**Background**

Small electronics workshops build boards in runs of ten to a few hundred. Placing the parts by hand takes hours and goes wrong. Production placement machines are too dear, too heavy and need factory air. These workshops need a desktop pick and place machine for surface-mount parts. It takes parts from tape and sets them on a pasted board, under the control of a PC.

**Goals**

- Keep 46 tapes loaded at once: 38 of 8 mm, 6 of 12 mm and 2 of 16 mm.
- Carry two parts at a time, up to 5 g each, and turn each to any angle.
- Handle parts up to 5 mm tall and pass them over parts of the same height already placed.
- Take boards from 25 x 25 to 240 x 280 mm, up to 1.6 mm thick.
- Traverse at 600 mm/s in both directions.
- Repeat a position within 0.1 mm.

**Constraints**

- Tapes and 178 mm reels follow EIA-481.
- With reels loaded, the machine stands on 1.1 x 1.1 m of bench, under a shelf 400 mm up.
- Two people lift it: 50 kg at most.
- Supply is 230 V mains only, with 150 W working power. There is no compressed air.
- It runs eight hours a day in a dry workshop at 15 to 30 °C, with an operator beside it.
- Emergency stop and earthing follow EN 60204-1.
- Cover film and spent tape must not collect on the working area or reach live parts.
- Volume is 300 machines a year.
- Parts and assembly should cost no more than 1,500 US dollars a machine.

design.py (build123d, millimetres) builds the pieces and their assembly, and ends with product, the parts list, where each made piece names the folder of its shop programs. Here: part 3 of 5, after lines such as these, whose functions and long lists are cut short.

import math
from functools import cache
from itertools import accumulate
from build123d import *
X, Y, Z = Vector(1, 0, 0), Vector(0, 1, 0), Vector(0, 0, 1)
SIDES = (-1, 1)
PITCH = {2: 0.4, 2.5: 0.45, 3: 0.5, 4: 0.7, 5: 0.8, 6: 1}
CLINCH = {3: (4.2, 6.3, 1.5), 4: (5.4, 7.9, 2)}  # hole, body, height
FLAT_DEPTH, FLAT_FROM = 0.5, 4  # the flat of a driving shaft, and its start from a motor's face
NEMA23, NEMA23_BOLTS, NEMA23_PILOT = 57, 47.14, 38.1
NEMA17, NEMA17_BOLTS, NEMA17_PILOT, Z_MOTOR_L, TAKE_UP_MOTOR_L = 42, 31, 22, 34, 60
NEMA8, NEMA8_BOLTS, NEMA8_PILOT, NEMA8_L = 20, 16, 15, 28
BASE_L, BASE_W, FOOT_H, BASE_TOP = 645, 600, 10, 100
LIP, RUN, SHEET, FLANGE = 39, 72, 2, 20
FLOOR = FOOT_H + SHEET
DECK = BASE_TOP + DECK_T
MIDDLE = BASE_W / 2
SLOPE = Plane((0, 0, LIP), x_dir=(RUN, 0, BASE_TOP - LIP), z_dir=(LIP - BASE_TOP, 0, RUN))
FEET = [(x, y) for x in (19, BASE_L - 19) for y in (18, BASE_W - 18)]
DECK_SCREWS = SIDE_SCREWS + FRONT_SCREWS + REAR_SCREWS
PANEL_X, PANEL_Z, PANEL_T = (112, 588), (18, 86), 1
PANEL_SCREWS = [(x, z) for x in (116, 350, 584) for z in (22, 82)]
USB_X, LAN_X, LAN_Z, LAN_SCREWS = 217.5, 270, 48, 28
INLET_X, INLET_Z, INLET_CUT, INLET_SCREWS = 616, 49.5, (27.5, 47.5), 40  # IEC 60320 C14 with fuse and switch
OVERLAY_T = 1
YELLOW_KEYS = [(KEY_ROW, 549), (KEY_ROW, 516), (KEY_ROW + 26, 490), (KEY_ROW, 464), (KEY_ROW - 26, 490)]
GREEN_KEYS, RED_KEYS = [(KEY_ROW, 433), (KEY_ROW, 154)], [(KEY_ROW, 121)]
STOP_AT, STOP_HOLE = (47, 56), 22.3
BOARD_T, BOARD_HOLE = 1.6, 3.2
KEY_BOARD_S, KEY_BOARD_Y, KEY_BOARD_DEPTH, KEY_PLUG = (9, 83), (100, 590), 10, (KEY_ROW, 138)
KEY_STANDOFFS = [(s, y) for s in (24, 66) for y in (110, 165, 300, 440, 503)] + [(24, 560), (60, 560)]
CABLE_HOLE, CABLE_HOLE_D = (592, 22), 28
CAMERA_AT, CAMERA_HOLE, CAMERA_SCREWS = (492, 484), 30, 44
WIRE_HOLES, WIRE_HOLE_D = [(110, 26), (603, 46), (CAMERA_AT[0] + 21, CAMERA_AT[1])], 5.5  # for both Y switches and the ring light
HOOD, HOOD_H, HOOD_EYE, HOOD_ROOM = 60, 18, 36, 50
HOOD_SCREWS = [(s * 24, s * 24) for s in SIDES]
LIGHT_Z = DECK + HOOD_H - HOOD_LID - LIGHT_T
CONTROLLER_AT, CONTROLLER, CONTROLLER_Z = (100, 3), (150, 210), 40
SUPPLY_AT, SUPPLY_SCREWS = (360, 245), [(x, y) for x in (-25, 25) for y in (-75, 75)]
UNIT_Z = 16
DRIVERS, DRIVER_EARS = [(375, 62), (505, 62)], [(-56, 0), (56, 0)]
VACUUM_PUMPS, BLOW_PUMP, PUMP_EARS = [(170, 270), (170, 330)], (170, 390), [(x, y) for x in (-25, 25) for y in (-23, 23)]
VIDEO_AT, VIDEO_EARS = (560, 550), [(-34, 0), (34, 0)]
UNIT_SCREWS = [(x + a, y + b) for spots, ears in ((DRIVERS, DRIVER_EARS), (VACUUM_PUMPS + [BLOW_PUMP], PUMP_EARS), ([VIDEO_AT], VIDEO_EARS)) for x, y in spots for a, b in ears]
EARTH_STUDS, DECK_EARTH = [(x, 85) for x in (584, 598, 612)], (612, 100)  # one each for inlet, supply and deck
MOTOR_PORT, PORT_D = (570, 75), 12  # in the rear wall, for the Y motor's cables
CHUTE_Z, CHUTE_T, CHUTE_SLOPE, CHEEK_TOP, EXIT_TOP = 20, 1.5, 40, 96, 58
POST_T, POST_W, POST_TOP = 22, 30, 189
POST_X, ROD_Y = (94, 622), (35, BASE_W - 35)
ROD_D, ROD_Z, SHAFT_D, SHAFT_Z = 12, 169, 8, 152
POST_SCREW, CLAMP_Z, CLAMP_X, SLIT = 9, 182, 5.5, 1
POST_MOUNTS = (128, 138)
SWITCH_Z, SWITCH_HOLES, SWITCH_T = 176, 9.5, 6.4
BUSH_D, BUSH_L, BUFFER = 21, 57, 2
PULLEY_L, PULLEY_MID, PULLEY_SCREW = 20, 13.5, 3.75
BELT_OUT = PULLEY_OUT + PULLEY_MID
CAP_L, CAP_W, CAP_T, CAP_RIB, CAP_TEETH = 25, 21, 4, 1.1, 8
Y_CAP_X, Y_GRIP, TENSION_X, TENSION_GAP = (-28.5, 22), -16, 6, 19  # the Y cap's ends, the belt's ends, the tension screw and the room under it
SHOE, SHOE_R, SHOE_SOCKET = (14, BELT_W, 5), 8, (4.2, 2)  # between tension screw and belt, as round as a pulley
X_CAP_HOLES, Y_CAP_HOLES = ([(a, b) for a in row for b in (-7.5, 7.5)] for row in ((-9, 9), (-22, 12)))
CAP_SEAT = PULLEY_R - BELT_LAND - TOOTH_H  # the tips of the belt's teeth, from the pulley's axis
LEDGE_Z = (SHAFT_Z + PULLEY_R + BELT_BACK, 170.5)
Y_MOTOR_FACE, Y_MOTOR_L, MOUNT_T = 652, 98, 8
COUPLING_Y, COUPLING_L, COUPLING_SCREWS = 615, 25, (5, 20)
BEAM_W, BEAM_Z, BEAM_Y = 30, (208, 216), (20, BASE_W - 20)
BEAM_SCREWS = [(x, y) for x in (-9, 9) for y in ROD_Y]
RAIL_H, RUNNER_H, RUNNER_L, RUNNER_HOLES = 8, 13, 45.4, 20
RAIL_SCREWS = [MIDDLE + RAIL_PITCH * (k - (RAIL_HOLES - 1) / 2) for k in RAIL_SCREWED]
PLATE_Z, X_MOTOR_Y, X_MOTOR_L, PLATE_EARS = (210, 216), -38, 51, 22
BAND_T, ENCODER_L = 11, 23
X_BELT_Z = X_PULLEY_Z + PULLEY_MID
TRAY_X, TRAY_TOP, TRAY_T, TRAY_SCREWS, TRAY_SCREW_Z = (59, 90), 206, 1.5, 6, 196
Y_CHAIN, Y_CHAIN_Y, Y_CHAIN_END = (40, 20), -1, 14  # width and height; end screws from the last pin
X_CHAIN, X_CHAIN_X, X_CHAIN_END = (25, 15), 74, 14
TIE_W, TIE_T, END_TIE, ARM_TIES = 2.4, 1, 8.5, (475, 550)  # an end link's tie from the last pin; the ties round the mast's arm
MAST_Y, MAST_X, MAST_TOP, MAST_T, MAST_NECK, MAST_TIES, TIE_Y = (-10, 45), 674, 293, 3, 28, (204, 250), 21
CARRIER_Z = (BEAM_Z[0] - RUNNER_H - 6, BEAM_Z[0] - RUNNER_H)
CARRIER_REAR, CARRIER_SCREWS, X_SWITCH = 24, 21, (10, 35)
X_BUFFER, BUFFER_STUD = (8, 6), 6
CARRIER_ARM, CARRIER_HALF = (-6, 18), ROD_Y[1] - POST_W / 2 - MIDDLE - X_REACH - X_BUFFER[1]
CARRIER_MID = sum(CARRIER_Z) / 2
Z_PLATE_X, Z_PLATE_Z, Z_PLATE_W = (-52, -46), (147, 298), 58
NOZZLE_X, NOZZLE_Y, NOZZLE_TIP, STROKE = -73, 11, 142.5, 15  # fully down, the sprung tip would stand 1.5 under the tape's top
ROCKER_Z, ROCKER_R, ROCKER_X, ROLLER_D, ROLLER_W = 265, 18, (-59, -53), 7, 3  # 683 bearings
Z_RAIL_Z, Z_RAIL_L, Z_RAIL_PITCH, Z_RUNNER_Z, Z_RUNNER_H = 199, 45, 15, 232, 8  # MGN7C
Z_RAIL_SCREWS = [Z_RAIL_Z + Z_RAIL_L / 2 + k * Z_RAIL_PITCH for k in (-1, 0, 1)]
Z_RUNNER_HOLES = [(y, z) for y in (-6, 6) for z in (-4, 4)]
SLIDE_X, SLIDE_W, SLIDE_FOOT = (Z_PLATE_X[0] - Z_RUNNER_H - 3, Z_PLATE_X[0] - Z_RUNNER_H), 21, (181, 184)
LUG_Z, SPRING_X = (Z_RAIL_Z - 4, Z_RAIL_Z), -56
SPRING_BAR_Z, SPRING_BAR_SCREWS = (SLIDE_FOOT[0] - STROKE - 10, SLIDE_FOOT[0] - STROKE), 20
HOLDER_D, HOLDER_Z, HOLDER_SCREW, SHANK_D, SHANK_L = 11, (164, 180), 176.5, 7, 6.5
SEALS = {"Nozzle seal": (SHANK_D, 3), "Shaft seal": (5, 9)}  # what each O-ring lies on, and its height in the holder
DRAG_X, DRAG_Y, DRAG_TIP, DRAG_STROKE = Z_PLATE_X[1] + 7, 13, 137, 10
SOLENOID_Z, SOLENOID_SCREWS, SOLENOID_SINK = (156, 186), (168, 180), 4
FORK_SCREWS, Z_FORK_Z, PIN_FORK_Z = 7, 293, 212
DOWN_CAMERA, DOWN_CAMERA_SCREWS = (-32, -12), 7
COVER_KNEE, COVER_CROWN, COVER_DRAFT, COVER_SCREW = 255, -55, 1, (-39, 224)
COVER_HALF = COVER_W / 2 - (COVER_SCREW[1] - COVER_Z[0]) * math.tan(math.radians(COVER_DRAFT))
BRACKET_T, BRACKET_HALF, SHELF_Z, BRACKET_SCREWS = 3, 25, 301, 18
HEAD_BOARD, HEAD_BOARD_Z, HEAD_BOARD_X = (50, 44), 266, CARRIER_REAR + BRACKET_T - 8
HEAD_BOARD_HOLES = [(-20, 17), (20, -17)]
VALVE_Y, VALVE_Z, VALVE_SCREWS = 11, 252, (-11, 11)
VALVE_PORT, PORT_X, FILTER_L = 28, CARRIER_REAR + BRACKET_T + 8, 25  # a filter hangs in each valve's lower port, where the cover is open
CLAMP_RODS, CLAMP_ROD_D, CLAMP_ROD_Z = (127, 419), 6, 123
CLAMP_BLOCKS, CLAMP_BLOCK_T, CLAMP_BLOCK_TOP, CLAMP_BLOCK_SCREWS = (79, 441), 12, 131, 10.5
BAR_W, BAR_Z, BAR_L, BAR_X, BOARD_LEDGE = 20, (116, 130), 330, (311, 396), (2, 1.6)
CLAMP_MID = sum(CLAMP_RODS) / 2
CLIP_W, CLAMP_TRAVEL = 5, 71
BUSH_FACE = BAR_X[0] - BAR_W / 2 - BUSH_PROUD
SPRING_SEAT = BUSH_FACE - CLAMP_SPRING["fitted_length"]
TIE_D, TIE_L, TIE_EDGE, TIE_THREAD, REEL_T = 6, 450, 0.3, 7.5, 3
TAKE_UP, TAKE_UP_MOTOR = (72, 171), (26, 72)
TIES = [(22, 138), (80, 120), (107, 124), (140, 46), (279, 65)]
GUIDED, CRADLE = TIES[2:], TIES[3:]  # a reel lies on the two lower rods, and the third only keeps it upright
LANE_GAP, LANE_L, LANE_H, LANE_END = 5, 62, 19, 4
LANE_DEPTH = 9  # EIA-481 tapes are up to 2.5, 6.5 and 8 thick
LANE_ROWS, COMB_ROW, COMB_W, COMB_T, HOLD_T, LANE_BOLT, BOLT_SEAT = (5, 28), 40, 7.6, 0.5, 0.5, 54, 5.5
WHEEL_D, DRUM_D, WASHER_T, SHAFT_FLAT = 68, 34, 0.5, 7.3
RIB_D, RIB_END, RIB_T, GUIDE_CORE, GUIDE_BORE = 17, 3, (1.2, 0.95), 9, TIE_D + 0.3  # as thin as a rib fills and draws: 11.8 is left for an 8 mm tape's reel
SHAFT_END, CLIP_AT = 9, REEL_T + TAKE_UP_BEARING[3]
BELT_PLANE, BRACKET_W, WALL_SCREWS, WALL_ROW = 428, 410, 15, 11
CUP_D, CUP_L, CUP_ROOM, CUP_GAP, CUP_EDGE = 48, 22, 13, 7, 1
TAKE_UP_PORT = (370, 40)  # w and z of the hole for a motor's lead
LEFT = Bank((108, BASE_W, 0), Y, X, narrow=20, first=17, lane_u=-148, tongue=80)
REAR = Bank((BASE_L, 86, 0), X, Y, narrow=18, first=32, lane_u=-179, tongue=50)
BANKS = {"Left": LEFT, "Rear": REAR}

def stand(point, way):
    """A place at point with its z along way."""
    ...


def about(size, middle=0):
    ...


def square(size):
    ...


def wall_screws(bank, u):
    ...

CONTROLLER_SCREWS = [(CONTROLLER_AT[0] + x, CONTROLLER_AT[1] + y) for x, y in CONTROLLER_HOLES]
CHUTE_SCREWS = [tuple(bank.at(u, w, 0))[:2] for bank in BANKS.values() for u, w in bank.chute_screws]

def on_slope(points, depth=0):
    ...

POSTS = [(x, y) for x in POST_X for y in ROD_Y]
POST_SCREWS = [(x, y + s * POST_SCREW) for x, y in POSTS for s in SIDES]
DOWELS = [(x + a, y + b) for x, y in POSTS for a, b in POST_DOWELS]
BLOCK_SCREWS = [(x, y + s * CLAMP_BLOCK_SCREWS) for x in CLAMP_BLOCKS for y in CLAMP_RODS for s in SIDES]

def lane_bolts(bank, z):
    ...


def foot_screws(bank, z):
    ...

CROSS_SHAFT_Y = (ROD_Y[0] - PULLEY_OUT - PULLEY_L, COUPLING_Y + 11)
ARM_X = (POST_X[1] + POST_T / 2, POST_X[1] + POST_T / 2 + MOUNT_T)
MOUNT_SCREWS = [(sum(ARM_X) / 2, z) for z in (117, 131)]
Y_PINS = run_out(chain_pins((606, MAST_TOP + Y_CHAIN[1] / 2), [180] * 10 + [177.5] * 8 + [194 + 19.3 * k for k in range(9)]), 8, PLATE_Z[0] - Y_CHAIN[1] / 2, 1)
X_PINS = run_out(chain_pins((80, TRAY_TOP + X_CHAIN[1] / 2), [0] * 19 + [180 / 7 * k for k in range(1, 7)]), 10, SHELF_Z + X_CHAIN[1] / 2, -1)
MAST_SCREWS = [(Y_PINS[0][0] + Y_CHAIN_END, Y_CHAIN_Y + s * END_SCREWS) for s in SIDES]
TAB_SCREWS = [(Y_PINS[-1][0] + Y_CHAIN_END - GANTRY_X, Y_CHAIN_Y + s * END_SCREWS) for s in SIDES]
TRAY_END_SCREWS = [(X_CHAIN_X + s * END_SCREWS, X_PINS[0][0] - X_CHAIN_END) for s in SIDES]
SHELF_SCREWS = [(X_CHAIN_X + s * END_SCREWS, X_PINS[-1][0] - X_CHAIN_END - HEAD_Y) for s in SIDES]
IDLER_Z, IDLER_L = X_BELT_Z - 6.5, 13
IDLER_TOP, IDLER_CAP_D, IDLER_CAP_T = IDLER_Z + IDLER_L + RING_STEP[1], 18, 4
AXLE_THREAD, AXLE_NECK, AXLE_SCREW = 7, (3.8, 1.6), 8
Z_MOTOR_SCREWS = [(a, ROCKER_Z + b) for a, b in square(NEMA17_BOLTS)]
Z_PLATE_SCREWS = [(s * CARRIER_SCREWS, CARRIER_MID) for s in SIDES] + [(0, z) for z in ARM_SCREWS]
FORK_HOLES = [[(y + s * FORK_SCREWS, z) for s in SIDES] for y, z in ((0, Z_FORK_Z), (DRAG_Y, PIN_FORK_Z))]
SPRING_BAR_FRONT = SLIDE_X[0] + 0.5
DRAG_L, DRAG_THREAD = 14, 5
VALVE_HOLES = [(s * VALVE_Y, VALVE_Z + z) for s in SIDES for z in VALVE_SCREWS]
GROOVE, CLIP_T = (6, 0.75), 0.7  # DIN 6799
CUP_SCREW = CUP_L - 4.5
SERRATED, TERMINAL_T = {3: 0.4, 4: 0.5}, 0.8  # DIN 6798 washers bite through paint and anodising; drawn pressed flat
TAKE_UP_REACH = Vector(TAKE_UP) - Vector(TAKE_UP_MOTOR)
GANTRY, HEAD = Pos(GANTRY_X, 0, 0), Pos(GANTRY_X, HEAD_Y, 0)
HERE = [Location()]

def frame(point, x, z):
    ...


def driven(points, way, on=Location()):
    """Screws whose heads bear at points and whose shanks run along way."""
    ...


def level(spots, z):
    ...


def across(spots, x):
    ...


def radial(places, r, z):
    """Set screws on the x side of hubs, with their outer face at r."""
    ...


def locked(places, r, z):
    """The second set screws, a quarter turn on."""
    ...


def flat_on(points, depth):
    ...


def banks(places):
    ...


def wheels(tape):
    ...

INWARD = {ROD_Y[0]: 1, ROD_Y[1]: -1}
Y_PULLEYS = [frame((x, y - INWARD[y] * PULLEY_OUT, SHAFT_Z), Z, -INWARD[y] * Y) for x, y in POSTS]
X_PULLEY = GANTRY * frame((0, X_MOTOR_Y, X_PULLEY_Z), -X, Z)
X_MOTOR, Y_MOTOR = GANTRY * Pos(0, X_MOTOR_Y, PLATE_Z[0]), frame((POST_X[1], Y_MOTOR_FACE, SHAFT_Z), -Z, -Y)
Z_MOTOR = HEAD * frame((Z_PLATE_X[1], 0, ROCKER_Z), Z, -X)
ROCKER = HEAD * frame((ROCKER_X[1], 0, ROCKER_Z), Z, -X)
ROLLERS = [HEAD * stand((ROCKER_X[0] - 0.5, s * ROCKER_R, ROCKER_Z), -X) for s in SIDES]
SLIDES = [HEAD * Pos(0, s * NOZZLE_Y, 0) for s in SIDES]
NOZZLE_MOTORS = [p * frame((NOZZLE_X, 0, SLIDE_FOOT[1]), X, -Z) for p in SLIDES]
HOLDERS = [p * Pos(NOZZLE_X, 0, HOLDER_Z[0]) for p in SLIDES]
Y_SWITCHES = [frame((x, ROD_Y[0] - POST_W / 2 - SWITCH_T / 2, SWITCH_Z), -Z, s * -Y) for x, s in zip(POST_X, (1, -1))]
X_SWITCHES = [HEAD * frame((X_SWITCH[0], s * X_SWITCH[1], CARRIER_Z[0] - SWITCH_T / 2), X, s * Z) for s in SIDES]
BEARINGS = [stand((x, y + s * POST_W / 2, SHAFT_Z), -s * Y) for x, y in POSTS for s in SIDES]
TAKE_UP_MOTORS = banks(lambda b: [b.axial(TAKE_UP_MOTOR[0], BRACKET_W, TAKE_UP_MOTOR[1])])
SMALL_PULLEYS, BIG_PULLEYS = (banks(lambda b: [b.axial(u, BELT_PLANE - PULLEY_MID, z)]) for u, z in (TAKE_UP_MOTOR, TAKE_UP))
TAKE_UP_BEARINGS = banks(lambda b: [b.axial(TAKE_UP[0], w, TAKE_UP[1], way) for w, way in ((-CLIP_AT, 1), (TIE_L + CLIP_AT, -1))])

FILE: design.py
STACK_START = RIB_END + WASHER_T
COLLARS = banks(lambda b: [b.axial(TAKE_UP[0], b.ribs[0] - STACK_START - 8, TAKE_UP[1])])
CUPS = banks(lambda b: [b.axial(TAKE_UP[0], b.ribs[-1] - RIB_END + CUP_GAP, TAKE_UP[1])])
COUPLING = frame((POST_X[1], COUPLING_Y, SHAFT_Z), Z, Y)
RAIL_SEAT = GANTRY * frame((0, MIDDLE, BEAM_Z[0]), Y, -Z)
RUNNER = HEAD * frame((0, 0, BEAM_Z[0]), Y, -Z)
INLET, STOP = frame((INLET_X, 0, INLET_Z), X, -Y), flat_on([STOP_AT], -OVERLAY_T)
HEAD_BOARD_AT = HEAD * frame((HEAD_BOARD_X, 0, HEAD_BOARD_Z), -Y, -X)
VALVES = [HEAD * frame((CARRIER_REAR + BRACKET_T, s * VALVE_Y, VALVE_Z), Z, X) for s in SIDES]
PLATE_FRONT, PLATE_SEAT = Z_PLATE_X[0], Z_PLATE_X[0] + 3.5
FLAT_R = SHAFT_FLAT - SHAFT_D / 2
EARTHS = [frame((*p, FLOOR + CLINCH[4][2]), -Y, Z) for p in EARTH_STUDS] + [frame((*DECK_EARTH, BASE_TOP), -Y, -Z)]
LEDGES = [GANTRY * Pos(0, y - INWARD[y] * BELT_OUT, 0) for y in ROD_Y]
HALF_TURN, ON_ROUND, ON_FLAT = Rot(0, 0, 180), SHAFT_D / 2 + 5, SHAFT_D / 2 - FLAT_DEPTH + 5
Y_ENDS = [Pos(Y_PINS[0][0], Y_CHAIN_Y, Y_PINS[0][1]), frame((Y_PINS[-1][0], Y_CHAIN_Y, Y_PINS[-1][1]), X, -Z)]
X_ENDS = [GANTRY * frame((X_CHAIN_X, *p), -Y, Z) for p in (X_PINS[0], X_PINS[-1])]

AT = {
    # shell
    "Shell tray": HERE, "Shell front": HERE, "Shell rear": HERE, "Service panel": HERE, "Key overlay": [Location(SLOPE)],
    "Flange nut": [stand((*p, BASE_TOP - SHEET), -Z) for p in DECK_SCREWS],
    "Floor nut": [Pos(*p, FLOOR) for p in FEET + EARTH_STUDS],
    "Wall nut": banks(lambda b: [stand(p, -b.out) for p in wall_screws(b, -SHEET)]),
    "Panel nut": [stand((x, SHEET, z), Y) for x, z in PANEL_SCREWS],
    "Key standoff": [stand(p, -SLOPE.z_dir) for p in on_slope(KEY_STANDOFFS)],
    "Controller standoff": [Pos(*p, FOOT_H) for p in CONTROLLER_SCREWS],
    "Unit standoff": [Pos(*p, FOOT_H) for p in UNIT_SCREWS],
    "Chute standoff": [Pos(*p, FOOT_H) for p in CHUTE_SCREWS],
    "Foot": [Pos(*p, FOOT_H) for p in FEET], "Foot screw": driven(level(FEET, FOOT_H - 4), Z),
    "Panel washer": [stand((x, -PANEL_T, z), -Y) for x, z in PANEL_SCREWS], "Panel screw": driven([(x, -PANEL_T - SERRATED[3], z) for x, z in PANEL_SCREWS], Y),
    "Network socket": [Pos(LAN_X, 0, LAN_Z)], "Socket screw": driven([(x, -PANEL_T, LAN_Z) for x in about(LAN_SCREWS, LAN_X)], Y),
    "Mains inlet": [INLET], "Mains rocker": [INLET], "Inlet boot": [INLET],
    "Inlet screw": driven([(x, -3, INLET_Z) for x in about(INLET_SCREWS, INLET_X)], Y), "Inlet nut": [stand((x, SHEET, INLET_Z), Y) for x in about(INLET_SCREWS, INLET_X)],
    "Stop button collar": STOP, "Stop button head": STOP, "Stop button contacts": STOP,
    "Key board": flat_on([(0, 0)], KEY_BOARD_DEPTH + BOARD_T),
    "Yellow key": flat_on(YELLOW_KEYS, KEY_BOARD_DEPTH), "Green key": flat_on(GREEN_KEYS, KEY_BOARD_DEPTH), "Red key": flat_on(RED_KEYS, KEY_BOARD_DEPTH),
    "Key board screw": driven(on_slope(KEY_STANDOFFS, KEY_BOARD_DEPTH + BOARD_T), SLOPE.z_dir),
    "Controller": [Pos(*CONTROLLER_AT, CONTROLLER_Z)], "USB socket": [Pos(USB_X, -PANEL_T, CONTROLLER_Z + BOARD_T)],
    "Controller screw": driven(level(CONTROLLER_SCREWS, CONTROLLER_Z + BOARD_T), -Z),
    "Power supply": [Pos(*SUPPLY_AT, FLOOR)], "Supply screw": driven(level(SUPPLY_SCREWS, FOOT_H), Z, Pos(*SUPPLY_AT)),
    "Stepper driver": [Pos(*p, UNIT_Z) for p in DRIVERS], "Vacuum pump": [Pos(*p, UNIT_Z) for p in VACUUM_PUMPS], "Blow pump": [Pos(*BLOW_PUMP, UNIT_Z)],
    "Video module": [Pos(*VIDEO_AT, UNIT_Z) * Rot(0, 0, 180)], "Unit screw": driven(level(UNIT_SCREWS, UNIT_Z + 2), -Z),
    "Earth washer": EARTHS, "Earth terminal": [p * Pos(0, 0, SERRATED[4]) for p in EARTHS],
    "Earth screw": [p * Pos(0, 0, SERRATED[4] + TERMINAL_T) for p in EARTHS[:-1]], "Deck earth screw": [EARTHS[-1] * Pos(0, 0, SERRATED[4] + TERMINAL_T)],
    "Left chute": [LEFT.frame(0, 0, 0)], "Rear chute": [REAR.frame(0, 0, 0)], "Chute screw": driven(level(CHUTE_SCREWS, CHUTE_Z + CHUTE_T), -Z),
    "Wall grommet": banks(lambda b: [stand(b.at(0, *TAKE_UP_PORT), b.out)]), "Motor grommet": [stand((BASE_L, *MOTOR_PORT), X)],
    # deck
    "Deck": HERE, "Deck screw": driven(level(DECK_SCREWS, DECK - 4.5), -Z), "Deck grommet": [Pos(*CABLE_HOLE, DECK)], "Wire grommet": [Pos(*p, DECK) for p in WIRE_HOLES],
    "Up camera": [Pos(*CAMERA_AT, BASE_TOP)], "Up camera screw": driven([(0, y, BASE_TOP - 3) for y in about(CAMERA_SCREWS)], Z, Pos(*CAMERA_AT)),
    "Camera hood": [Pos(*CAMERA_AT, DECK)], "Ring light": [Pos(*CAMERA_AT, LIGHT_Z)], "Hood screw": driven(level(HOOD_SCREWS, DECK + HOOD_H - 3.5), -Z, Pos(*CAMERA_AT)),
    "Clamp block": [Pos(x, y, 0) for x in CLAMP_BLOCKS for y in CLAMP_RODS], "Clamp block screw": driven(level(BLOCK_SCREWS, DECK + 2.5), -Z),
    "Clamp rod": [stand((CLAMP_BLOCKS[0] - CLAMP_BLOCK_T / 2, y, CLAMP_ROD_Z), X) for y in CLAMP_RODS],
    "Rod set screw": [Pos(x, y, CLAMP_ROD_Z + CLAMP_ROD_D / 2 + 5) for x in CLAMP_BLOCKS for y in CLAMP_RODS],
    "Sprung bar": [Pos(BAR_X[0], CLAMP_MID, 0)], "Clamp bush": [stand((BUSH_FACE, y, CLAMP_ROD_Z), X) for y in CLAMP_RODS],
    "Board bar": [Pos(BAR_X[1], CLAMP_MID, 0) * HALF_TURN], "Bar set screw": [Pos(BAR_X[1], y, BAR_Z[1]) for y in CLAMP_RODS],
    "Clamp spring": [stand((SPRING_SEAT, y, CLAMP_ROD_Z), X) for y in CLAMP_RODS],
    "Spring sleeve": [frame((SPRING_SEAT, y, CLAMP_ROD_Z), Z, X) for y in CLAMP_RODS],
    "Spring clip": [frame((x, y, CLAMP_ROD_Z), ears, X) for x, ears in ((SPRING_SEAT - CLIP_W, Z), (BAR_X[0] + BAR_W / 2, -Z)) for y in CLAMP_RODS],  # under the board, the ears hang down
    # Y axis
    "Front post": [Pos(POST_X[0], y, 0) * Rot(0, 0, 90 - 90 * INWARD[y]) for y in ROD_Y], "Rear post": [Pos(POST_X[1], y, 0) * Rot(0, 0, 90 - 90 * INWARD[y]) for y in ROD_Y],

    "Post dowel": [Pos(*p, DECK - 8) for p in DOWELS], "Post screw": driven(level(POST_SCREWS, BASE_TOP), Z),
    "Rod clamp screw": [stand((x + s * CLAMP_X, y + INWARD[y] * (POST_W / 2 - 4.5), CLAMP_Z), INWARD[y] * Y) for x, y in POSTS for s in SIDES],
    "Bearing outer ring": BEARINGS, "Bearing inner ring": BEARINGS,
    "Y rod": [stand((POST_X[0] - POST_T / 2, y, ROD_Z), X) for y in ROD_Y],
    "Buffer ring": [stand((x + s * (POST_T + BUFFER) / 2, y, ROD_Z), X) for x, s in zip(POST_X, (1, -1)) for y in ROD_Y],
    "Stub axle": [stand((POST_X[0], y + INWARD[y] * POST_W / 2, SHAFT_Z), -INWARD[y] * Y) for y in ROD_Y],
    "Cross shaft": [frame((POST_X[1], CROSS_SHAFT_Y[0], SHAFT_Z), Z, Y)],
    "Pulley": Y_PULLEYS + [X_PULLEY],
    "Pulley set screw": radial(Y_PULLEYS[:2], ON_ROUND, PULLEY_SCREW) + radial(Y_PULLEYS[2:] + [X_PULLEY], ON_FLAT, PULLEY_SCREW),
    "Pulley lock screw": locked(Y_PULLEYS + [X_PULLEY], ON_ROUND, PULLEY_SCREW),
    "Y belt": [frame((POST_X[0], y - INWARD[y] * BELT_OUT, SHAFT_Z), X, -Y) for y in ROD_Y],
    "Coupling": [COUPLING], "Coupling set screw": [p for z in COUPLING_SCREWS for p in radial([COUPLING], ON_FLAT, z) + locked([COUPLING], ON_ROUND, z)],
    "Y motor arm": HERE, "Arm screw": driven([(ARM_X[1], ROD_Y[1], z) for z in POST_MOUNTS], -X),
    "Y motor plate": HERE, "Y plate screw": driven([(x, Y_MOTOR_FACE - 4.5, z) for x, z in MOUNT_SCREWS], -Y),
    "Y motor": [Y_MOTOR], "Y motor shaft": [Y_MOTOR * HALF_TURN], "Y motor band": [Y_MOTOR * Pos(0, 0, -Y_MOTOR_L)], "Y encoder": [Y_MOTOR * Pos(0, 0, -Y_MOTOR_L - BAND_T)],
    "Y motor screw": driven(level(square(NEMA23_BOLTS), -5), Z, Y_MOTOR),
    "Limit switch": Y_SWITCHES + X_SWITCHES, "Switch lever": Y_SWITCHES + X_SWITCHES,
    "Y switch screw": driven([(x, ROD_Y[0] - POST_W / 2 - SWITCH_T, z) for x in POST_X for z in about(SWITCH_HOLES, SWITCH_Z)], Y),
    "Mast": HERE, "Mast screw": driven([(ARM_X[0] + MAST_T, ROD_Y[0], z) for z in POST_MOUNTS], -X), "Cable tie": [Pos(MAST_X, 0, z) for z in MAST_TIES],
    "Y chain": [frame((0, Y_CHAIN_Y, 0), X, -Y)],
    "Y chain end": Y_ENDS, "Y end tie": [Y_ENDS[1] * Pos(END_TIE, 0, 0)], "Arm tie": [Pos(x, 0, 0) for x in ARM_TIES],
    "Mast end screw": driven(level(MAST_SCREWS, MAST_TOP + 2), -Z), "Plate end screw": driven(level(TAB_SCREWS, PLATE_Z[0] - 2), Z, GANTRY),
    # gantry
    "Right carriage": [GANTRY * Pos(0, ROD_Y[0], 0)], "Left carriage": [GANTRY * Pos(0, ROD_Y[1], 0)],
    "Ball bush": [GANTRY * stand((-BUSH_L / 2, y, ROD_Z), X) for y in ROD_Y],
    "Bush set screw": [GANTRY * stand((0, y, ROD_Z - BUSH_D / 2 - 3), -Z) for y in ROD_Y],
    "Y belt cap": [p * Pos(0, 0, SHAFT_Z + CAP_SEAT) for p in LEDGES], "Y cap screw": [q for p in LEDGES for q in driven(level(Y_CAP_HOLES, LEDGE_Z[1]), -Z, p)],
    "Tension shoe": [p * Pos(TENSION_X, 0, LEDGE_Z[0]) for p in LEDGES],
    "Tension screw": [p * Pos(TENSION_X, 0, LEDGE_Z[0] + SHOE[2] - SHOE_SOCKET[1] + 20) for p in LEDGES], "Tension nut": [p * Pos(TENSION_X, 0, LEDGE_Z[1]) for p in LEDGES],
    "Beam": [GANTRY], "Beam screw": driven(level(BEAM_SCREWS, BEAM_Z[1] - 4.5), -Z, GANTRY),
    "X rail": [RAIL_SEAT], "X rail screw": driven([(0, y, BEAM_Z[0] - 3.5) for y in RAIL_SCREWS], Z, GANTRY),
    "X motor plate": [GANTRY], "X plate screw": driven([(s * PLATE_EARS, ROD_Y[0], PLATE_Z[1]) for s in SIDES], -Z, GANTRY),
    "X motor": [X_MOTOR], "X motor shaft": [X_MOTOR * HALF_TURN], "X motor band": [X_MOTOR * Pos(0, 0, -X_MOTOR_L)], "X encoder": [X_MOTOR * Pos(0, 0, -X_MOTOR_L - BAND_T)],
    "X motor screw": driven(level(square(NEMA23_BOLTS), -5), Z, X_MOTOR),
    "Idler axle": [GANTRY * Pos(0, ROD_Y[1], BEAM_Z[1])], "Idler": [GANTRY * Pos(0, ROD_Y[1], IDLER_Z)], "Idler inner ring": [GANTRY * Pos(0, ROD_Y[1], IDLER_Z)],
    "Idler cap": [GANTRY * Pos(0, ROD_Y[1], IDLER_TOP)], "Idler screw": driven([(0, ROD_Y[1], IDLER_TOP + IDLER_CAP_T)], -Z, GANTRY),
    "X belt": [GANTRY * frame((0, X_MOTOR_Y, X_BELT_Z), Y, Z)],
    "Chain tray": [GANTRY], "Tray screw": driven([(BUSH_L / 2 + TRAY_T, y + s * TRAY_SCREWS, TRAY_SCREW_Z) for y in ROD_Y for s in SIDES], -X, GANTRY),
    "X chain": [GANTRY * frame((X_CHAIN_X, 0, 0), Y, X)],
    "X chain end": X_ENDS, "X end tie": [p * Pos(END_TIE, 0, 0) for p in X_ENDS],
    "Tray nut": [GANTRY * stand((*p, TRAY_TOP - TRAY_T), -Z) for p in TRAY_END_SCREWS],
    "Tray end screw": driven(level(TRAY_END_SCREWS, TRAY_TOP + 2), -Z, GANTRY), "Shelf end screw": driven(level(SHELF_SCREWS, SHELF_Z + 2), -Z, HEAD),
    # head
    "X runner": [RUNNER], "Runner seal": [RUNNER],
    "Head carrier": [HEAD], "Carrier screw": driven(level(square(RUNNER_HOLES), CARRIER_MID), Z, HEAD),
    "X buffer": [HEAD * stand((0, s * CARRIER_HALF, CARRIER_MID), s * Y) for s in SIDES],
    "X switch screw": driven([(x, s * X_SWITCH[1], CARRIER_Z[0] - SWITCH_T) for s in SIDES for x in about(SWITCH_HOLES, X_SWITCH[0])], Z, HEAD),
    "Z plate": [HEAD], "Z plate screw": driven(across(Z_PLATE_SCREWS, PLATE_SEAT), X, HEAD),
    "Belt arm": [HEAD], "X belt cap": [HEAD * frame((-CAP_SEAT, 0, X_BELT_Z), Y, -X)],
    "X cap screw": driven([(CAP_T - CAP_SEAT, a, X_BELT_Z + b) for a, b in X_CAP_HOLES], -X, HEAD),
    "Z motor": [Z_MOTOR], "Z motor shaft": [Z_MOTOR * HALF_TURN], "Z motor screw": driven(across(Z_MOTOR_SCREWS, PLATE_SEAT), X, HEAD),
    "Rocker": [ROCKER], "Rocker set screw": [ROCKER * stand((FLAT_DEPTH - 7.5, 0, 3), -X)],
    "Roller shim": [p * Pos(0, 0, -0.5) for p in ROLLERS], "Roller inner ring": ROLLERS, "Roller outer ring": ROLLERS, "Roller screw": [p * Pos(0, 0, ROLLER_W) for p in ROLLERS],
    "Z rail": [p * frame((PLATE_FRONT, 0, Z_RAIL_Z + Z_RAIL_L / 2), Z, -X) for p in SLIDES],
    "Z rail screw": driven([(PLATE_FRONT - 2.5, s * NOZZLE_Y, z) for s in SIDES for z in Z_RAIL_SCREWS], X, HEAD),
    "Z runner": [p * frame((PLATE_FRONT, 0, Z_RUNNER_Z), Z, -X) for p in SLIDES],
    "Z slide": SLIDES, "Slide screw": [q for p in SLIDES for q in driven([(SLIDE_X[0], y, Z_RUNNER_Z + z) for y, z in Z_RUNNER_HOLES], X, p)],
    "Spring bar": [HEAD], "Spring bar screw": driven([(SPRING_BAR_FRONT + 3.5, s * SPRING_BAR_SCREWS, sum(SPRING_BAR_Z) / 2) for s in SIDES], X, HEAD),
    "Spring guide": [p * Pos(SPRING_X, 0, SPRING_BAR_Z[0] + 1) for p in SLIDES], "Z spring": [p * Pos(SPRING_X, 0, SPRING_BAR_Z[1]) for p in SLIDES],
    "Nozzle motor": NOZZLE_MOTORS, "Hollow shaft": NOZZLE_MOTORS, "Air joint": [p * Pos(NOZZLE_X, 0, SLIDE_FOOT[1] + NEMA8_L) for p in SLIDES],
    "Nozzle motor screw": [q for p in NOZZLE_MOTORS for q in driven(level(square(NEMA8_BOLTS), 3), -Z, p)],
    "Nozzle holder": HOLDERS, "Holder set screw": [p * stand((-HOLDER_D / 2, 0, HOLDER_SCREW - HOLDER_Z[0]), -X) for p in HOLDERS],
    **{name: [p * Pos(0, 0, z) for p in HOLDERS] for name, (_, z) in SEALS.items()},
    "Large nozzle": [SLIDES[0] * Pos(NOZZLE_X, 0, NOZZLE_TIP)], "Small nozzle": [SLIDES[1] * Pos(NOZZLE_X, 0, NOZZLE_TIP)],
    "Solenoid": [HEAD * Pos(DRAG_X, DRAG_Y, 0)], "Plunger": [HEAD * Pos(DRAG_X, DRAG_Y, 0)], "Drag pin": [HEAD * Pos(DRAG_X, DRAG_Y, DRAG_TIP)],
    "Solenoid screw": driven([(PLATE_FRONT + SOLENOID_SINK, DRAG_Y, z) for z in SOLENOID_SCREWS], X, HEAD),
    "Fork sensor": [HEAD * frame((PLATE_FRONT, 0, Z_FORK_Z), Z, -X)], "Pin sensor": [HEAD * frame((Z_PLATE_X[1], DRAG_Y, PIN_FORK_Z), Z, X)],
    "Fork screw": driven(across(FORK_HOLES[0], PLATE_FRONT - 2), X, HEAD) + driven(across(FORK_HOLES[1], Z_PLATE_X[1] + 2), -X, HEAD),
    "Down camera": [HEAD * Pos(*DOWN_CAMERA, CARRIER_Z[0])], "Down camera screw": driven([(0, s * DOWN_CAMERA_SCREWS, CARRIER_Z[1]) for s in SIDES], -Z, HEAD * Pos(*DOWN_CAMERA)),
    "Chain bracket": [HEAD], "Bracket screw": driven([(CARRIER_REAR + BRACKET_T, s * BRACKET_SCREWS, CARRIER_MID) for s in SIDES], -X, HEAD),
    "Head board": [HEAD_BOARD_AT], "Head standoff": [HEAD_BOARD_AT * Pos(*p, -8) for p in HEAD_BOARD_HOLES], "Head board screw": [HEAD_BOARD_AT * Pos(*p, BOARD_T) for p in HEAD_BOARD_HOLES],
    "Valve": VALVES, "Valve screw": driven(across(VALVE_HOLES, CARRIER_REAR + BRACKET_T + 16), -X, HEAD), "Throttle": [p * Pos(0, 0, 16) for p in VALVES],
    "Air filter": [HEAD * stand((PORT_X, s * VALVE_Y, VALVE_Z - VALVE_PORT), -Z) for s in SIDES],
    "Head cover": [HEAD], "Cover screw": [HEAD * stand((COVER_SCREW[0], s * (COVER_HALF + 0.03), COVER_SCREW[1]), s * Y) for s in SIDES],
    # tape banks, the left one first
    **{f"{name} {piece}": [b.frame(b.lane_u, 0, DECK + z)] for name, b in BANKS.items() for piece, z in (("lane block", 0), ("hold down", LANE_H), ("lane comb", LANE_H - LANE_DEPTH))},
    "Lane bolt": banks(lambda b: driven(lane_bolts(b, DECK + BOLT_SEAT), -Z)),
    "Comb screw": banks(lambda b: driven([b.at(b.lane_u + COMB_ROW, w, DECK + LANE_H - LANE_DEPTH + COMB_T) for w in b.comb_screws], -Z)),
    "Lane screw": banks(lambda b: driven([b.at(b.lane_u + u, w, DECK + LANE_H + HOLD_T) for u in LANE_ROWS for w in b.ribs], -Z)),
    **{f"{name} reel plate": [b.frame(0, w, 0) for w in (0, TIE_L + REEL_T)] for name, b in BANKS.items()},
    "Reel plate screw": banks(lambda b: driven(foot_screws(b, DECK + REEL_T), -Z)),
    "Tie rod": banks(lambda b: [b.axial(u, 0, z) for u, z in TIES]),
    "Tie screw": banks(lambda b: [b.axial(u, w, z, way) for w, way in ((-REEL_T, -1), (TIE_L + REEL_T, 1)) for u, z in TIES]),
    "Narrow guide": banks(lambda b: [b.axial(u, w - RIB_END, z) for u, z in GUIDED for w in b.ribs[:b.narrow:2]]),
    "Wide guide": banks(lambda b: [b.axial(u, b.ribs[b.narrow] - RIB_END, z) for u, z in GUIDED]),
    "Guide ring": banks(lambda b: [b.axial(u, w + way * RIB_END, z, way) for w, way in ((b.ribs[0], -1), (b.ribs[-1], 1)) for u, z in GUIDED]),
    "Take-up shaft": banks(lambda b: [b.axial(TAKE_UP[0], -SHAFT_END, TAKE_UP[1])]),
    "Flanged outer ring": TAKE_UP_BEARINGS, "Flanged inner ring": TAKE_UP_BEARINGS, "E-clip": [p * Pos(0, 0, -CLIP_T) for p in TAKE_UP_BEARINGS],
    "Shaft collar": COLLARS, "Collar set screw": radial(COLLARS, FLAT_R + 5, 4),
    "Film wheel 8": wheels(8), "Film wheel 12": wheels(12), "Film wheel 16": wheels(16),
    "Friction washer": banks(lambda b: [b.axial(TAKE_UP[0], w - STACK_START, TAKE_UP[1]) for w in b.ribs]),
    "Stack spring": [p * Pos(0, 0, -CUP_GAP) for p in CUPS], "Tension cup": CUPS, "Cup set screw": radial(CUPS, FLAT_R + 12, CUP_SCREW),
    "Big pulley": BIG_PULLEYS, "Big pulley set screw": radial(BIG_PULLEYS, FLAT_R + 10, PULLEY_SCREW),
    "Motor bracket": banks(lambda b: [frame(b.at(0, BRACKET_W, TAKE_UP_MOTOR[1]), b.out.cross(b.along), b.along)]),
    "Wall screw": banks(lambda b: driven(wall_screws(b, 2), -b.out)),
    "Take-up motor": TAKE_UP_MOTORS, "Take-up motor shaft": TAKE_UP_MOTORS,
    "Take-up motor screw": [q for p in TAKE_UP_MOTORS for q in driven(level(square(NEMA17_BOLTS), 2), -Z, p)],
    "Small pulley": SMALL_PULLEYS, "Small pulley set screw": radial(SMALL_PULLEYS, 2.5 - FLAT_DEPTH + 6, PULLEY_SCREW),
    "Take-up belt": banks(lambda b: [frame(b.at(TAKE_UP_MOTOR[0], BELT_PLANE, TAKE_UP_MOTOR[1]), b.out * TAKE_UP_REACH.X + Z * TAKE_UP_REACH.Y, b.along)]),
}


# ---------------------------------------------------------------- the product's words
ALUMINIUM, STEEL, STAINLESS = "aluminium 6061-T6", "steel DC01", "stainless steel 304"


def made(folder, material, finish, **more):
    return {"folder": folder, "material": material, "finish": finish, **more}


def bought(name, material=None, finish=None, grams=None, **more):
    return {key: value for key, value in dict(bought=name, material=material, finish=finish, grams=grams, **more).items() if value}


def thread(male, m, start, end, pitch=None):
    return {"male": male, "d": m, "pitch": pitch or PITCH[m], "from": list(start), "to": list(end)}


def female(m, points, way, depth):
    return [thread(False, m, p, Vector(p) + way * depth) for p in points]


PIECES = {
    "Shell tray": made("shell_tray", "aluminium 5052-H32", "#d3d6d4 paint"),
    "Shell front": made("shell_front", "aluminium 5052-H32", "#d3d6d4 paint"),
    "Shell rear": made("shell_rear", "aluminium 5052-H32", "#d3d6d4 paint"),
    "Service panel": made("service_panel", "aluminium 5052-H32", "#d3d6d4 paint"),
    "Key overlay": made("key_overlay", "PC", "#77767f plastic"),
    "Flange nut": bought("CLINCH M4"),
    "Floor nut": bought("CLINCH M4"),
    "Wall nut": bought("CLINCH M4"),
    "Panel nut": bought("CLINCH M3"),
    "Key standoff": bought("STANDOFF M3x10"),
    "Controller standoff": bought("STANDOFF M3x30"),
    "Unit standoff": bought("STANDOFF M3x6"),
    "Chute standoff": bought("STANDOFF M3x10"),
    "Head standoff": bought("STANDOFF M3x8"),
    "Foot": bought("rubber foot 24 x 10, screw hole M4", "rubber", "black rubber", 5),
    "Foot screw": bought("ISO4762 M4x10"),
    "Panel washer": bought("serrated lock washer M3, DIN 6798 A, 3.2 x 6 x 0.4", "stainless spring steel 301", "stainless steel", 0.06),
    "Panel screw": bought("ISO7045 M3x6", finish="stainless steel"),
    "Socket screw": bought("ISO7045 M3x6", finish="stainless steel"),
    "Network socket": bought("RJ45 panel coupler, shielded", "PBT-GF30", "#2b2b2b plastic", 12, threads=female(3, [(x, 0, 0) for x in about(LAN_SCREWS)], Y, 6)),
    "Mains inlet": bought("mains inlet C14 with lit switch and fuse T3.15A, 250 V 10 A, six-sided flange 51 x 59", "PA6", "black plastic", 28),
    "Mains rocker": bought("mains inlet C14 with lit switch and fuse T3.15A, 250 V 10 A, six-sided flange 51 x 59", "PC", "#c0181c plastic", 1.5),
    "Inlet boot": bought("insulating boot for the back of a switched C14 inlet, 27 x 47, 250 V", "rubber", "black rubber", 19),
    "Inlet screw": bought("ISO10642 M3x8", finish="stainless steel"),
    "Inlet nut": bought("CLINCH M3"),
    "Stop button collar": bought("emergency stop button 22 mm, 40 mm head, twist release, 2 NC, 10 A", "PA6", "#e8a317 plastic", 12, threads=[thread(True, 22, (0, 0, 0), (0, 0, -14), 1.5)]),
    "Stop button head": bought("emergency stop button 22 mm, 40 mm head, twist release, 2 NC, 10 A", "PC", "#d8262e plastic", 10),
    "Stop button contacts": bought("emergency stop button 22 mm, 40 mm head, twist release, 2 NC, 10 A", "PA6", "black plastic", 28, threads=[thread(False, 22, (0, 0, -OVERLAY_T - SHEET), (0, 0, -14), 1.5)]),
    "Key board": made("key_board", "FR4", "green plastic"),
    "Controller": made("controller", "FR4", "green plastic"),
    "Head board": made("head_board", "FR4", "green plastic"),
    "Yellow key": bought("tact switch 12 x 12 with round yellow cap, 50 mA", "PA6", "#f0dd3c plastic", 1.5),
    "Green key": bought("tact switch 12 x 12 with round green cap, 50 mA", "PA6", "#3aa856 plastic", 1.5),
    "Red key": bought("tact switch 12 x 12 with round red cap, 50 mA", "PA6", "#d83a3a plastic", 1.5),
    "Key board screw": bought("ISO4762 M3x6"),
    "Controller screw": bought("ISO4762 M3x6"),
    "USB socket": bought("USB-B board socket", "stainless steel 304", "nickel", 3),
    "Power supply": bought("switching power supply 230 V to 24 V 14.6 A, 350 W, in a case with fan", "aluminium 5052-H32", "aluminium", 760, threads=female(4, level(SUPPLY_SCREWS, 0), Z, 6)),
    "Supply screw": bought("ISO7380 M4x6", finish="stainless steel"),
    "Stepper driver": bought("closed-loop stepper driver 24 V 5 A", "aluminium 6063-T6", "black paint", 280),
    "Vacuum pump": bought("diaphragm vacuum pump 24 V 10 W, -92 kPa", "PA6-GF30", "black plastic", 280),
    "Blow pump": bought("diaphragm air pump 24 V 6 W", "PA6-GF30", "black plastic", 240),
    "Air filter": bought("in-line vacuum filter 10 x 25, 4 mm stem and barb", "PP", "clear", 1.5),
    "Video module": bought("two-input video switch and USB capture module 5 V 1 W", "ABS", "black plastic", 40),
    "Unit screw": bought("ISO4762 M3x6"),
    "Earth washer": bought("serrated lock washer M4, DIN 6798 A, 4.3 x 8 x 0.5", "spring steel", "zinc steel", 0.14),
    "Earth terminal": bought("ring terminal M4, 1.5 mm2", "copper", "tin", 1),
    "Earth screw": bought("ISO4762 M4x5"),
    "Deck earth screw": bought("ISO4762 M4x6"),
    "Left chute": made("left_chute", "aluminium 5052-H32", "aluminium"),
    "Rear chute": made("rear_chute", "aluminium 5052-H32", "aluminium"),
    "Chute screw": bought("ISO7380 M3x6", finish="stainless steel"),
    "Wall grommet": bought("rubber grommet 12 x 8", "rubber", "black rubber", 1),
    "Motor grommet": bought("rubber grommet 16 x 13", "rubber", "black rubber", 1),
    "Deck": made("deck", ALUMINIUM, "aluminium"),
    "Deck screw": bought("ISO4762 M4x10", finish="blackened steel"),
    "Deck grommet": bought("rubber grommet 28 x 25", "silicone", "white rubber", 3),
    "Wire grommet": bought("rubber cable sleeve for a 5.5 mm hole, bore 3.4", "rubber", "black rubber", 0.3),
    "Up camera": bought("CCD camera with lens 12 V 1 W, 20 x 20 field", "aluminium 6061-T6", "black paint", 80),
    "Up camera screw": bought("ISO4762 M3x8"),
    "Camera hood": made("camera_hood", ALUMINIUM, "black anodised aluminium"),
    "Ring light": bought("LED ring light 24 V 2 W, 49 x 22 x 5, LEDs on a 29 circle", "PC", "white plastic", 10),
    "Hood screw": bought("ISO4762 M3x20", finish="blackened steel"),
    "Clamp block": made("clamp_block", ALUMINIUM, "aluminium"),
    "Clamp block screw": bought("ISO4762 M3x10", finish="blackened steel"),
    "Clamp rod": made("clamp_rod", "hardened shaft steel", "chrome"),
    "Rod set screw": bought("ISO4026 M3x5", finish="blackened steel"),
    "Sprung bar": made("sprung_bar", ALUMINIUM, "aluminium"),
    "Clamp bush": bought("linear ball bush 6 x 12 x 19, standard, 206 N", "bearing steel", "ground steel", 8),
    "Board bar": made("board_bar", ALUMINIUM, "aluminium"),
    "Bar set screw": bought("ISO4026 M3x4", finish="blackened steel"),
    "Clamp spring": made("clamp_spring", "stainless steel 304", "stainless steel"),
    "Spring sleeve": bought("slit spring sleeve 7 x 5.8 x 35, clips on a 6 mm rod", "stainless spring steel 301", "stainless steel", 2.5, flexible=True),
    "Spring clip": bought("spring band clip 6 mm", "spring steel", "brass", 1),
    "Front post": made("front_post", ALUMINIUM, "aluminium"),
    "Rear post": made("rear_post", ALUMINIUM, "aluminium"),
    "Post dowel": bought("ISO2338 4x16"),
    "Post screw": bought("ISO4762 M5x20"),
    "Rod clamp screw": bought("ISO4762 M4x20", finish="blackened steel"),
    "Bearing outer ring": bought("flanged ball bearing F688ZZ, 8 x 16 x 5", "bearing steel", "ground steel", 3),
    "Bearing inner ring": bought("flanged ball bearing F688ZZ, 8 x 16 x 5", "bearing steel", "ground steel", 1.3),
    "Y rod": made("y_rod", "hardened shaft steel", "chrome"),
    "Buffer ring": bought("ORING 11.5x2"),
    "Stub axle": made("stub_axle", "stainless steel 303", "stainless steel"),
    "Cross shaft": made("cross_shaft", "hardened shaft steel", "chrome"),
    "Pulley": bought("timing pulley HTD 3M, 16 teeth, 9 mm belt, bore 8, brass", "brass C360", "brass", 24, threads=[t for way in (X, Y) for t in female(4, [way * 4 + Z * PULLEY_SCREW], way, 5)]),
    "Pulley set screw": bought("ISO4026 M4x5", finish="blackened steel"),
    "Pulley lock screw": bought("ISO4026 M4x5", finish="blackened steel"),
    "Y belt": bought("timing belt round-tooth 3 mm, 9 wide, open, 1104 long", "rubber", "black rubber", 26, flexible=True),
    "Coupling": bought("jaw coupling 8 x 8, 20 x 25, 5 N m", "aluminium 6061-T6", "aluminium", 15, threads=[t for way in (X, Y) for t in female(4, [way * 4 + Z * z for z in COUPLING_SCREWS], way, 6)]),
    "Coupling set screw": bought("ISO4026 M4x5", finish="blackened steel"),
    "Y motor arm": made("y_motor_arm", ALUMINIUM, "aluminium"),
    "Arm screw": bought("ISO4762 M4x16"),
    "Y motor plate": made("y_motor_plate", ALUMINIUM, "aluminium"),
    "Y plate screw": bought("ISO4762 M4x12"),
    "Y motor": bought("closed-loop stepper motor NEMA 23, 24 V 4.2 A, 2.8 N m, shaft 8 with flat, 1000-line encoder", "laminated steel", "black paint", 1400),
    "Y motor shaft": bought("closed-loop stepper motor NEMA 23, 24 V 4.2 A, 2.8 N m, shaft 8 with flat, 1000-line encoder", "stainless steel 303", "ground steel", 18),
    "Y motor band": bought("closed-loop stepper motor NEMA 23, 24 V 4.2 A, 2.8 N m, shaft 8 with flat, 1000-line encoder", "PA6", "#f2cc1e plastic", 15),
    "Y encoder": bought("closed-loop stepper motor NEMA 23, 24 V 4.2 A, 2.8 N m, shaft 8 with flat, 1000-line encoder", "PA6", "black plastic", 70),
    "Y motor screw": bought("ISO4762 M5x12", finish="blackened steel"),
    "X motor": bought("closed-loop stepper motor NEMA 23, 24 V 4 A, 1.2 N m, shaft 8 with flat, 1000-line encoder", "laminated steel", "black paint", 720),
    "X motor shaft": bought("closed-loop stepper motor NEMA 23, 24 V 4 A, 1.2 N m, shaft 8 with flat, 1000-line encoder", "stainless steel 303", "ground steel", 18),
    "X motor band": bought("closed-loop stepper motor NEMA 23, 24 V 4 A, 1.2 N m, shaft 8 with flat, 1000-line encoder", "PA6", "#f2cc1e plastic", 15),
    "X encoder": bought("closed-loop stepper motor NEMA 23, 24 V 4 A, 1.2 N m, shaft 8 with flat, 1000-line encoder", "PA6", "black plastic", 70),
    "X motor screw": bought("ISO4762 M5x10", finish="blackened steel"),
    "Limit switch": bought("roller lever limit switch 20 x 10, 5 A", "PBT-GF30", "black plastic", 1.8),
    "Switch lever": bought("roller lever limit switch 20 x 10, 5 A", "stainless spring steel 301", "stainless steel", 0.3),
    "Y switch screw": bought("ISO4762 M2x10", finish="blackened steel"),
    "Mast": made("mast", STAINLESS, "stainless steel"),
    "Mast screw": bought("ISO4762 M4x10"),
    "Cable tie": bought("cable tie 2.5 x 150", "PA6", "black plastic", 0.4, flexible=True),
    "Arm tie": bought("cable tie 2.5 x 160, nylon, 80 N", "PA6", "black plastic", 0.4, flexible=True),
    "Y end tie": bought("cable tie 2.5 x 160, nylon, 80 N", "PA6", "black plastic", 0.4, flexible=True),
    "X end tie": bought("cable tie 2.5 x 100, nylon, 80 N", "PA6", "black plastic", 0.3, flexible=True),
    "Y chain": bought("energy chain 15 x 35, R55, 35 links", "PA6-GF30", "#1d1d1f plastic", 260, flexible=True),
    "Y chain end": bought("energy chain end link 15 x 35", "PA6-GF30", "#1d1d1f plastic", 5),
    "Mast end screw": bought("ISO7380 M3x5", finish="stainless steel"),
    "Plate end screw": bought("ISO7380 M3x6", finish="stainless steel"),
    "Right carriage": made("right_carriage", ALUMINIUM, "aluminium"),
    "Left carriage": made("left_carriage", ALUMINIUM, "aluminium"),
    "Ball bush": bought("linear ball bush 12 x 21 x 57, long, 657 N", "bearing steel", "ground steel", 80),
    "Bush set screw": bought("ISO4026 M3x3", finish="blackened steel"),
    "Y belt cap": made("y_belt_cap", ALUMINIUM, "aluminium"),
    "Y cap screw": bought("ISO4762 M2.5x16", finish="blackened steel"),
    "Tension shoe": made("tension_shoe", ALUMINIUM, "aluminium"),
    "Tension screw": bought("ISO4762 M4x20", finish="blackened steel"),
    "Tension nut": bought("ISO4032 M4", finish="blackened steel"),
    "Beam": made("beam", ALUMINIUM, "aluminium", threads=female(5, [(0, ROD_Y[1], BEAM_Z[0])], Z, 8)),
    "Beam screw": bought("ISO4762 M4x10"),
    "X rail": bought("profile rail and carriage miniature 12, long, 460 long, 3.72 kN", "bearing steel", "ground steel", 299),
    "X rail screw": bought("ISO4762 M3x8"),
    "X motor plate": made("x_motor_plate", ALUMINIUM, "aluminium"),
    "X plate screw": bought("ISO4762 M4x12", finish="blackened steel"),
    "Idler axle": made("idler_axle", "stainless steel 303", "stainless steel", threads=[thread(True, 5, (0, 0, -AXLE_THREAD), (0, 0, -AXLE_NECK[1]))]),
    "Idler": bought("toothed idler pulley HTD 3M, 16 teeth, with two ball bearings and spacer, bore 6", "brass C360", "brass", 12.5),
    "Idler inner ring": bought("toothed idler pulley HTD 3M, 16 teeth, with two ball bearings and spacer, bore 6", "bearing steel", "ground steel", 1.5),
    "Idler cap": made("idler_cap", "brass C360", "brass"),
    "Idler screw": bought("ISO7380 M3x10", finish="stainless steel"),
    "X belt": bought("timing belt round-tooth 3 mm, 9 wide, open, 1254 long", "rubber", "black rubber", 30, flexible=True),
    "Chain tray": made("chain_tray", "aluminium 5052-H32", "aluminium"),
    "Tray screw": bought("ISO4762 M3x6"),
    "X chain": bought("energy chain 11 x 21, R45, 35 links", "PA6-GF30", "#1d1d1f plastic", 140, flexible=True),
    "X chain end": bought("energy chain end link 11 x 21", "PA6-GF30", "#1d1d1f plastic", 3),
    "Tray nut": bought("CLINCH M3"),
    "Tray end screw": bought("ISO7380 M3x5", finish="stainless steel"),
    "Shelf end screw": bought("ISO7380 M3x5", finish="stainless steel"),
    "X runner": bought("profile rail and carriage miniature 12, long, 460 long, 3.72 kN", "bearing steel", "ground steel", 52, threads=female(3, level(square(RUNNER_HOLES), RUNNER_H), -Z, 3.5)),
    "Runner seal": bought("profile rail and carriage miniature 12, long, 460 long, 3.72 kN", "acetal (POM)", "#c81e28 plastic", 1),
    "Head carrier": made("head_carrier", ALUMINIUM, "aluminium"),
    "Carrier screw": bought("ISO4762 M3x6"),
    "X buffer": bought("polyurethane stop buffer 8 x 6, 90 Shore A, stud M3 x 6", "TPU", "black rubber", 1, threads=[thread(True, 3, (0, 0, 0), (0, 0, -BUFFER_STUD))]),
    "X switch screw": bought("ISO4762 M2x10", finish="blackened steel"),
    "Z plate": made("z_plate", ALUMINIUM, "aluminium"),
    "Z plate screw": bought("ISO4762 M3x8"),
    "Belt arm": made("belt_arm", ALUMINIUM, "aluminium"),
    "X belt cap": made("x_belt_cap", ALUMINIUM, "aluminium"),
    "X cap screw": bought("ISO4762 M2.5x12", finish="blackened steel"),
    "Z motor": bought("stepper motor NEMA 17, 42 x 34, shaft 5 x 14 with flat, 1.2 A, 0.26 N m", "laminated steel", "black paint", 215, threads=female(3, level(square(NEMA17_BOLTS), 0), -Z, 4.5)),
    "Z motor shaft": bought("stepper motor NEMA 17, 42 x 34, shaft 5 x 14 with flat, 1.2 A, 0.26 N m", "stainless steel 303", "ground steel", 5),
    "Z motor screw": bought("ISO4762 M3x6"),
    "Rocker": made("rocker", ALUMINIUM, "aluminium"),
    "Rocker set screw": bought("ISO4026 M3x5", finish="blackened steel"),
    "Roller shim": bought("shim ring 3 x 4.4 x 0.5", "stainless steel 304", "stainless steel", 0.03),
    "Roller inner ring": bought("BEARING 683"),
    "Roller outer ring": bought("BEARING 683"),
    "Roller screw": bought("ISO4762 M3x8"),
    "Z rail": bought("profile rail and carriage miniature 7, standard, 45 long, 0.98 kN", "bearing steel", "ground steel", 10),
    "Z rail screw": bought("ISO4762 M2x6"),
    "Z runner": bought("profile rail and carriage miniature 7, standard, 45 long, 0.98 kN", "bearing steel", "ground steel", 10, threads=female(2, [(z, y, Z_RUNNER_H) for y, z in Z_RUNNER_HOLES], -Z, 2.5)),
    "Z slide": made("z_slide", ALUMINIUM, "aluminium"),
    "Slide screw": bought("ISO4762 M2x5"),
    "Spring bar": made("spring_bar", ALUMINIUM, "aluminium"),
    "Spring bar screw": bought("ISO4762 M3x12"),
    "Spring guide": bought("ISO2338 3x40"),
    "Z spring": made("z_spring", "spring steel", "blackened steel"),
    "Nozzle motor": bought("hollow-shaft stepper motor NEMA 8 with rotary air joint, 0.6 A, 0.016 N m", "laminated steel", "black paint", 52, threads=female(2, level(square(NEMA8_BOLTS), 0), -Z, 2.5)),
    "Hollow shaft": bought("hollow-shaft stepper motor NEMA 8 with rotary air joint, 0.6 A, 0.016 N m", "stainless steel 303", "ground steel", 5),
    "Air joint": bought("hollow-shaft stepper motor NEMA 8 with rotary air joint, 0.6 A, 0.016 N m", "brass C360", "brass", 5),
    "Nozzle motor screw": bought("ISO4762 M2x5"),
    "Nozzle holder": made("nozzle_holder", "stainless steel 303", "stainless steel"),
    "Holder set screw": bought("ISO4026 M3x3", finish="blackened steel"),
    "Nozzle seal": bought("ORING 6.8x1"),
    "Shaft seal": bought("ORING 4.8x1"),
    "Large nozzle": bought("pick-up nozzle 505, tip 3.5 / 1.7", "stainless steel 420", "blackened steel", 4),
    "Small nozzle": bought("pick-up nozzle 504, tip 1.5 / 1.0", "stainless steel 420", "blackened steel", 4),
    "Solenoid": bought("push solenoid with return spring 24 V, 5 W, frame 30 x 16 x 14, stroke 10", "steel DC01", "zinc steel", 28, threads=female(3, [(-7, 0, z) for z in SOLENOID_SCREWS], X, 3.5)),

    "Plunger": bought("push solenoid with return spring 24 V, 5 W, frame 30 x 16 x 14, stroke 10", "mild steel S235", "nickel", 9, threads=[thread(True, 3, (0, 0, DRAG_TIP + DRAG_L), (0, 0, DRAG_TIP + DRAG_L - 4))]),
    "Drag pin": made("drag_pin", "stainless steel 420", "stainless steel"),
    "Solenoid screw": bought("ISO4762 M3x5"),
    "Fork sensor": bought("slotted optical sensor 5 V, 3 mm slot", "PC", "black plastic", 1),
    "Pin sensor": bought("slotted optical sensor 5 V, 8 mm slot", "PC", "black plastic", 1),
    "Fork screw": bought("ISO4762 M2x5"),
    "Down camera": bought("CCD camera with lens and ring light 12 V 1.5 W", "aluminium 6061-T6", "black paint", 35, threads=female(2.5, [(0, s * DOWN_CAMERA_SCREWS, 0) for s in SIDES], -Z, 5)),
    "Down camera screw": bought("ISO4762 M2.5x10"),
    "Chain bracket": made("chain_bracket", STEEL, "black paint"),
    "Bracket screw": bought("ISO4762 M3x8"),
    "Head board screw": bought("ISO4762 M3x6"),
    "Valve": bought("miniature solenoid valve 3/2 for vacuum, 24 V 2.5 W, 4 mm tube", "PBT-GF30", "black plastic", 30, threads=female(5, [(0, 0, 16)], -Z, 5)),
    "Valve screw": bought("ISO4762 M2.5x20", finish="blackened steel"),
    "Throttle": bought("needle throttle M5 for the blow-off air", "brass C360", "nickel", 7, threads=[thread(True, 5, (0, 0, 0), (0, 0, -4))]),
    "Head cover": made("head_cover", "ABS", "#efede8 plastic"),
    "Cover screw": bought("ISO7045 M3x8", finish="stainless steel"),
    "Left lane block": made("left_lane_block", ALUMINIUM, "aluminium"),
    "Left hold down": made("left_hold_down", "stainless spring steel 301", "stainless steel"),
    "Left lane comb": made("left_lane_comb", "stainless spring steel 301", "stainless steel", flexible=True),
    "Left reel plate": made("left_reel_plate", STAINLESS, "stainless steel"),
    "Rear lane block": made("rear_lane_block", ALUMINIUM, "aluminium"),
    "Rear hold down": made("rear_hold_down", "stainless spring steel 301", "stainless steel"),
    "Rear lane comb": made("rear_lane_comb", "stainless spring steel 301", "stainless steel", flexible=True),
    "Rear reel plate": made("rear_reel_plate", STAINLESS, "stainless steel"),
    "Lane bolt": bought("ISO4762 M4x12", finish="blackened steel"),
    "Comb screw": bought("ISO7380 M2.5x5", finish="stainless steel"),
    "Lane screw": bought("ISO7380 M2.5x5", finish="stainless steel"),
    "Reel plate screw": bought("ISO4762 M4x10", finish="stainless steel"),
    "Tie rod": made("tie_rod", "stainless steel 303", "stainless steel"),
    "Tie screw": bought("ISO7045 M3x8", finish="stainless steel"),
    "Narrow guide": made("narrow_guide", "ABS", "#e6e4df plastic"),
    "Wide guide": made("wide_guide", "ABS", "#e6e4df plastic"),
    "Guide ring": bought("push-on retaining clip for a 6 mm shaft, 11 x 0.3", "stainless spring steel 301", "stainless steel", 0.2),
    "Take-up shaft": made("take_up_shaft", "stainless steel 303", "stainless steel"),
    "Flanged outer ring": bought("flanged ball bearing F607ZZ, 7 x 19 x 6", "bearing steel", "ground steel", 6),
    "Flanged inner ring": bought("flanged ball bearing F607ZZ, 7 x 19 x 6", "bearing steel", "ground steel", 2),
    "E-clip": bought("DIN6799 6"),
    "Shaft collar": bought("shaft collar DIN 705 8 x 16 x 8", "stainless steel 303", "stainless steel", 9, threads=female(4, [(4, 0, 4)], X, 4)),
    "Collar set screw": bought("ISO4026 M4x5", finish="blackened steel"),
    "Film wheel 8": made("film_wheel_8", "acetal (POM)", "#ecebe7 plastic"),
    "Film wheel 12": made("film_wheel_12", "acetal (POM)", "#ecebe7 plastic"),
    "Film wheel 16": made("film_wheel_16", "acetal (POM)", "#ecebe7 plastic"),
    "Friction washer": made("friction_washer", STAINLESS, "stainless steel"),
    "Stack spring": made("stack_spring", "stainless steel 304", "stainless steel"),
    "Tension cup": made("tension_cup", "acetal (POM)", "#ecebe7 plastic"),
    "Cup set screw": bought("ISO4026 M4x12", finish="blackened steel"),
    "Big pulley": bought("timing pulley HTD 3M, 60 teeth, 9 mm belt, bore 8", "aluminium 6061-T6", "aluminium", 95, threads=female(4, [(4, 0, PULLEY_SCREW)], X, 10)),
    "Big pulley set screw": bought("ISO4026 M4x10", finish="blackened steel"),
    "Motor bracket": made("motor_bracket", STAINLESS, "stainless steel"),
    "Wall screw": bought("ISO7380 M4x8", finish="stainless steel"),
    "Take-up motor": bought("stepper motor NEMA 17, 42 x 60, shaft 5 x 24 with flat, 1.2 A, 0.6 N m", "laminated steel", "black paint", 490, threads=female(3, level(square(NEMA17_BOLTS), 0), -Z, 4.5)),
    "Take-up motor shaft": bought("stepper motor NEMA 17, 42 x 60, shaft 5 x 24 with flat, 1.2 A, 0.6 N m", "stainless steel 303", "ground steel", 6),
    "Take-up motor screw": bought("ISO7380 M3x6", finish="stainless steel"),
    "Small pulley": bought("timing pulley HTD 3M, 16 teeth, 9 mm belt, bore 5, hub 18", "aluminium 6061-T6", "aluminium", 9, threads=female(4, [(2.5, 0, PULLEY_SCREW)], X, 6.5)),
    "Small pulley set screw": bought("ISO4026 M4x6", finish="blackened steel"),
    "Take-up belt": bought("timing belt round-tooth 3 mm, 9 wide, endless, 336 long, 112 teeth", "rubber", "black rubber", 8, flexible=True),
}


def places(*names, where=lambda p: True):
    """Each copy's name and place; a name with a number is that copy alone."""
    return {f"{piece}-{k + 1}": at for name in names for piece in AT if name.startswith(piece) for k, at in enumerate(AT[piece]) if name in (piece, f"{piece}-{k + 1}") and where(at.position)}


def every(*names, **which):
    return list(places(*names, **which))


def on_bank(bank):
    return lambda p: (p - bank.origin).dot(bank.out) >= 0


def on_side(y, middle):
    return lambda p: (p.Y - middle) * (y - middle) > 0


def put(way, travel, *names, **which):
    return {"put": every(*names, **which), "from": list(way), "travel": travel}


def steer(path, *names, **which):
    return {"put": every(*names, **which), "path": [list(move) for move in path]}


def fit(travel, *names, **which):
    """Copies that come in from their own +z (from -z, if travel is negative): one step for each way."""
    ways = {}
    for copy, at in places(*names, **which).items():
        ways.setdefault(tuple(round(v * travel / abs(travel), 4) + 0 for v in at.z_axis.direction), []).append(copy)
    return [{"put": copies, "from": list(way), "travel": abs(travel)} for way, copies in ways.items()]


def group(name, steps, *path):
    return [{"group": name, "steps": steps}, {"put": ["@" + name], "path": [list(move) for move in path]}]


def laid(how, *names, **which):
    return {"put": every(*names, **which), "in_place": how}


def nearest(copy, *names):
    here = places(copy)[copy].position
    return min(places(*names).items(), key=lambda item: (item[1].position - here).length)[0]


def joined(how, name, *others):
    """Each copy of name to the nearest of the others."""
    return [[copy, nearest(copy, *others), how] for copy in every(name)]


def joint(name, kind, on, at, axis, span=None, moves=None, **more):
    return {"name": name, "type": kind, "on": on, "moves": moves or name, "at": list(at), "axis": list(axis), **({"range": list(span)} if span else {}), **more}
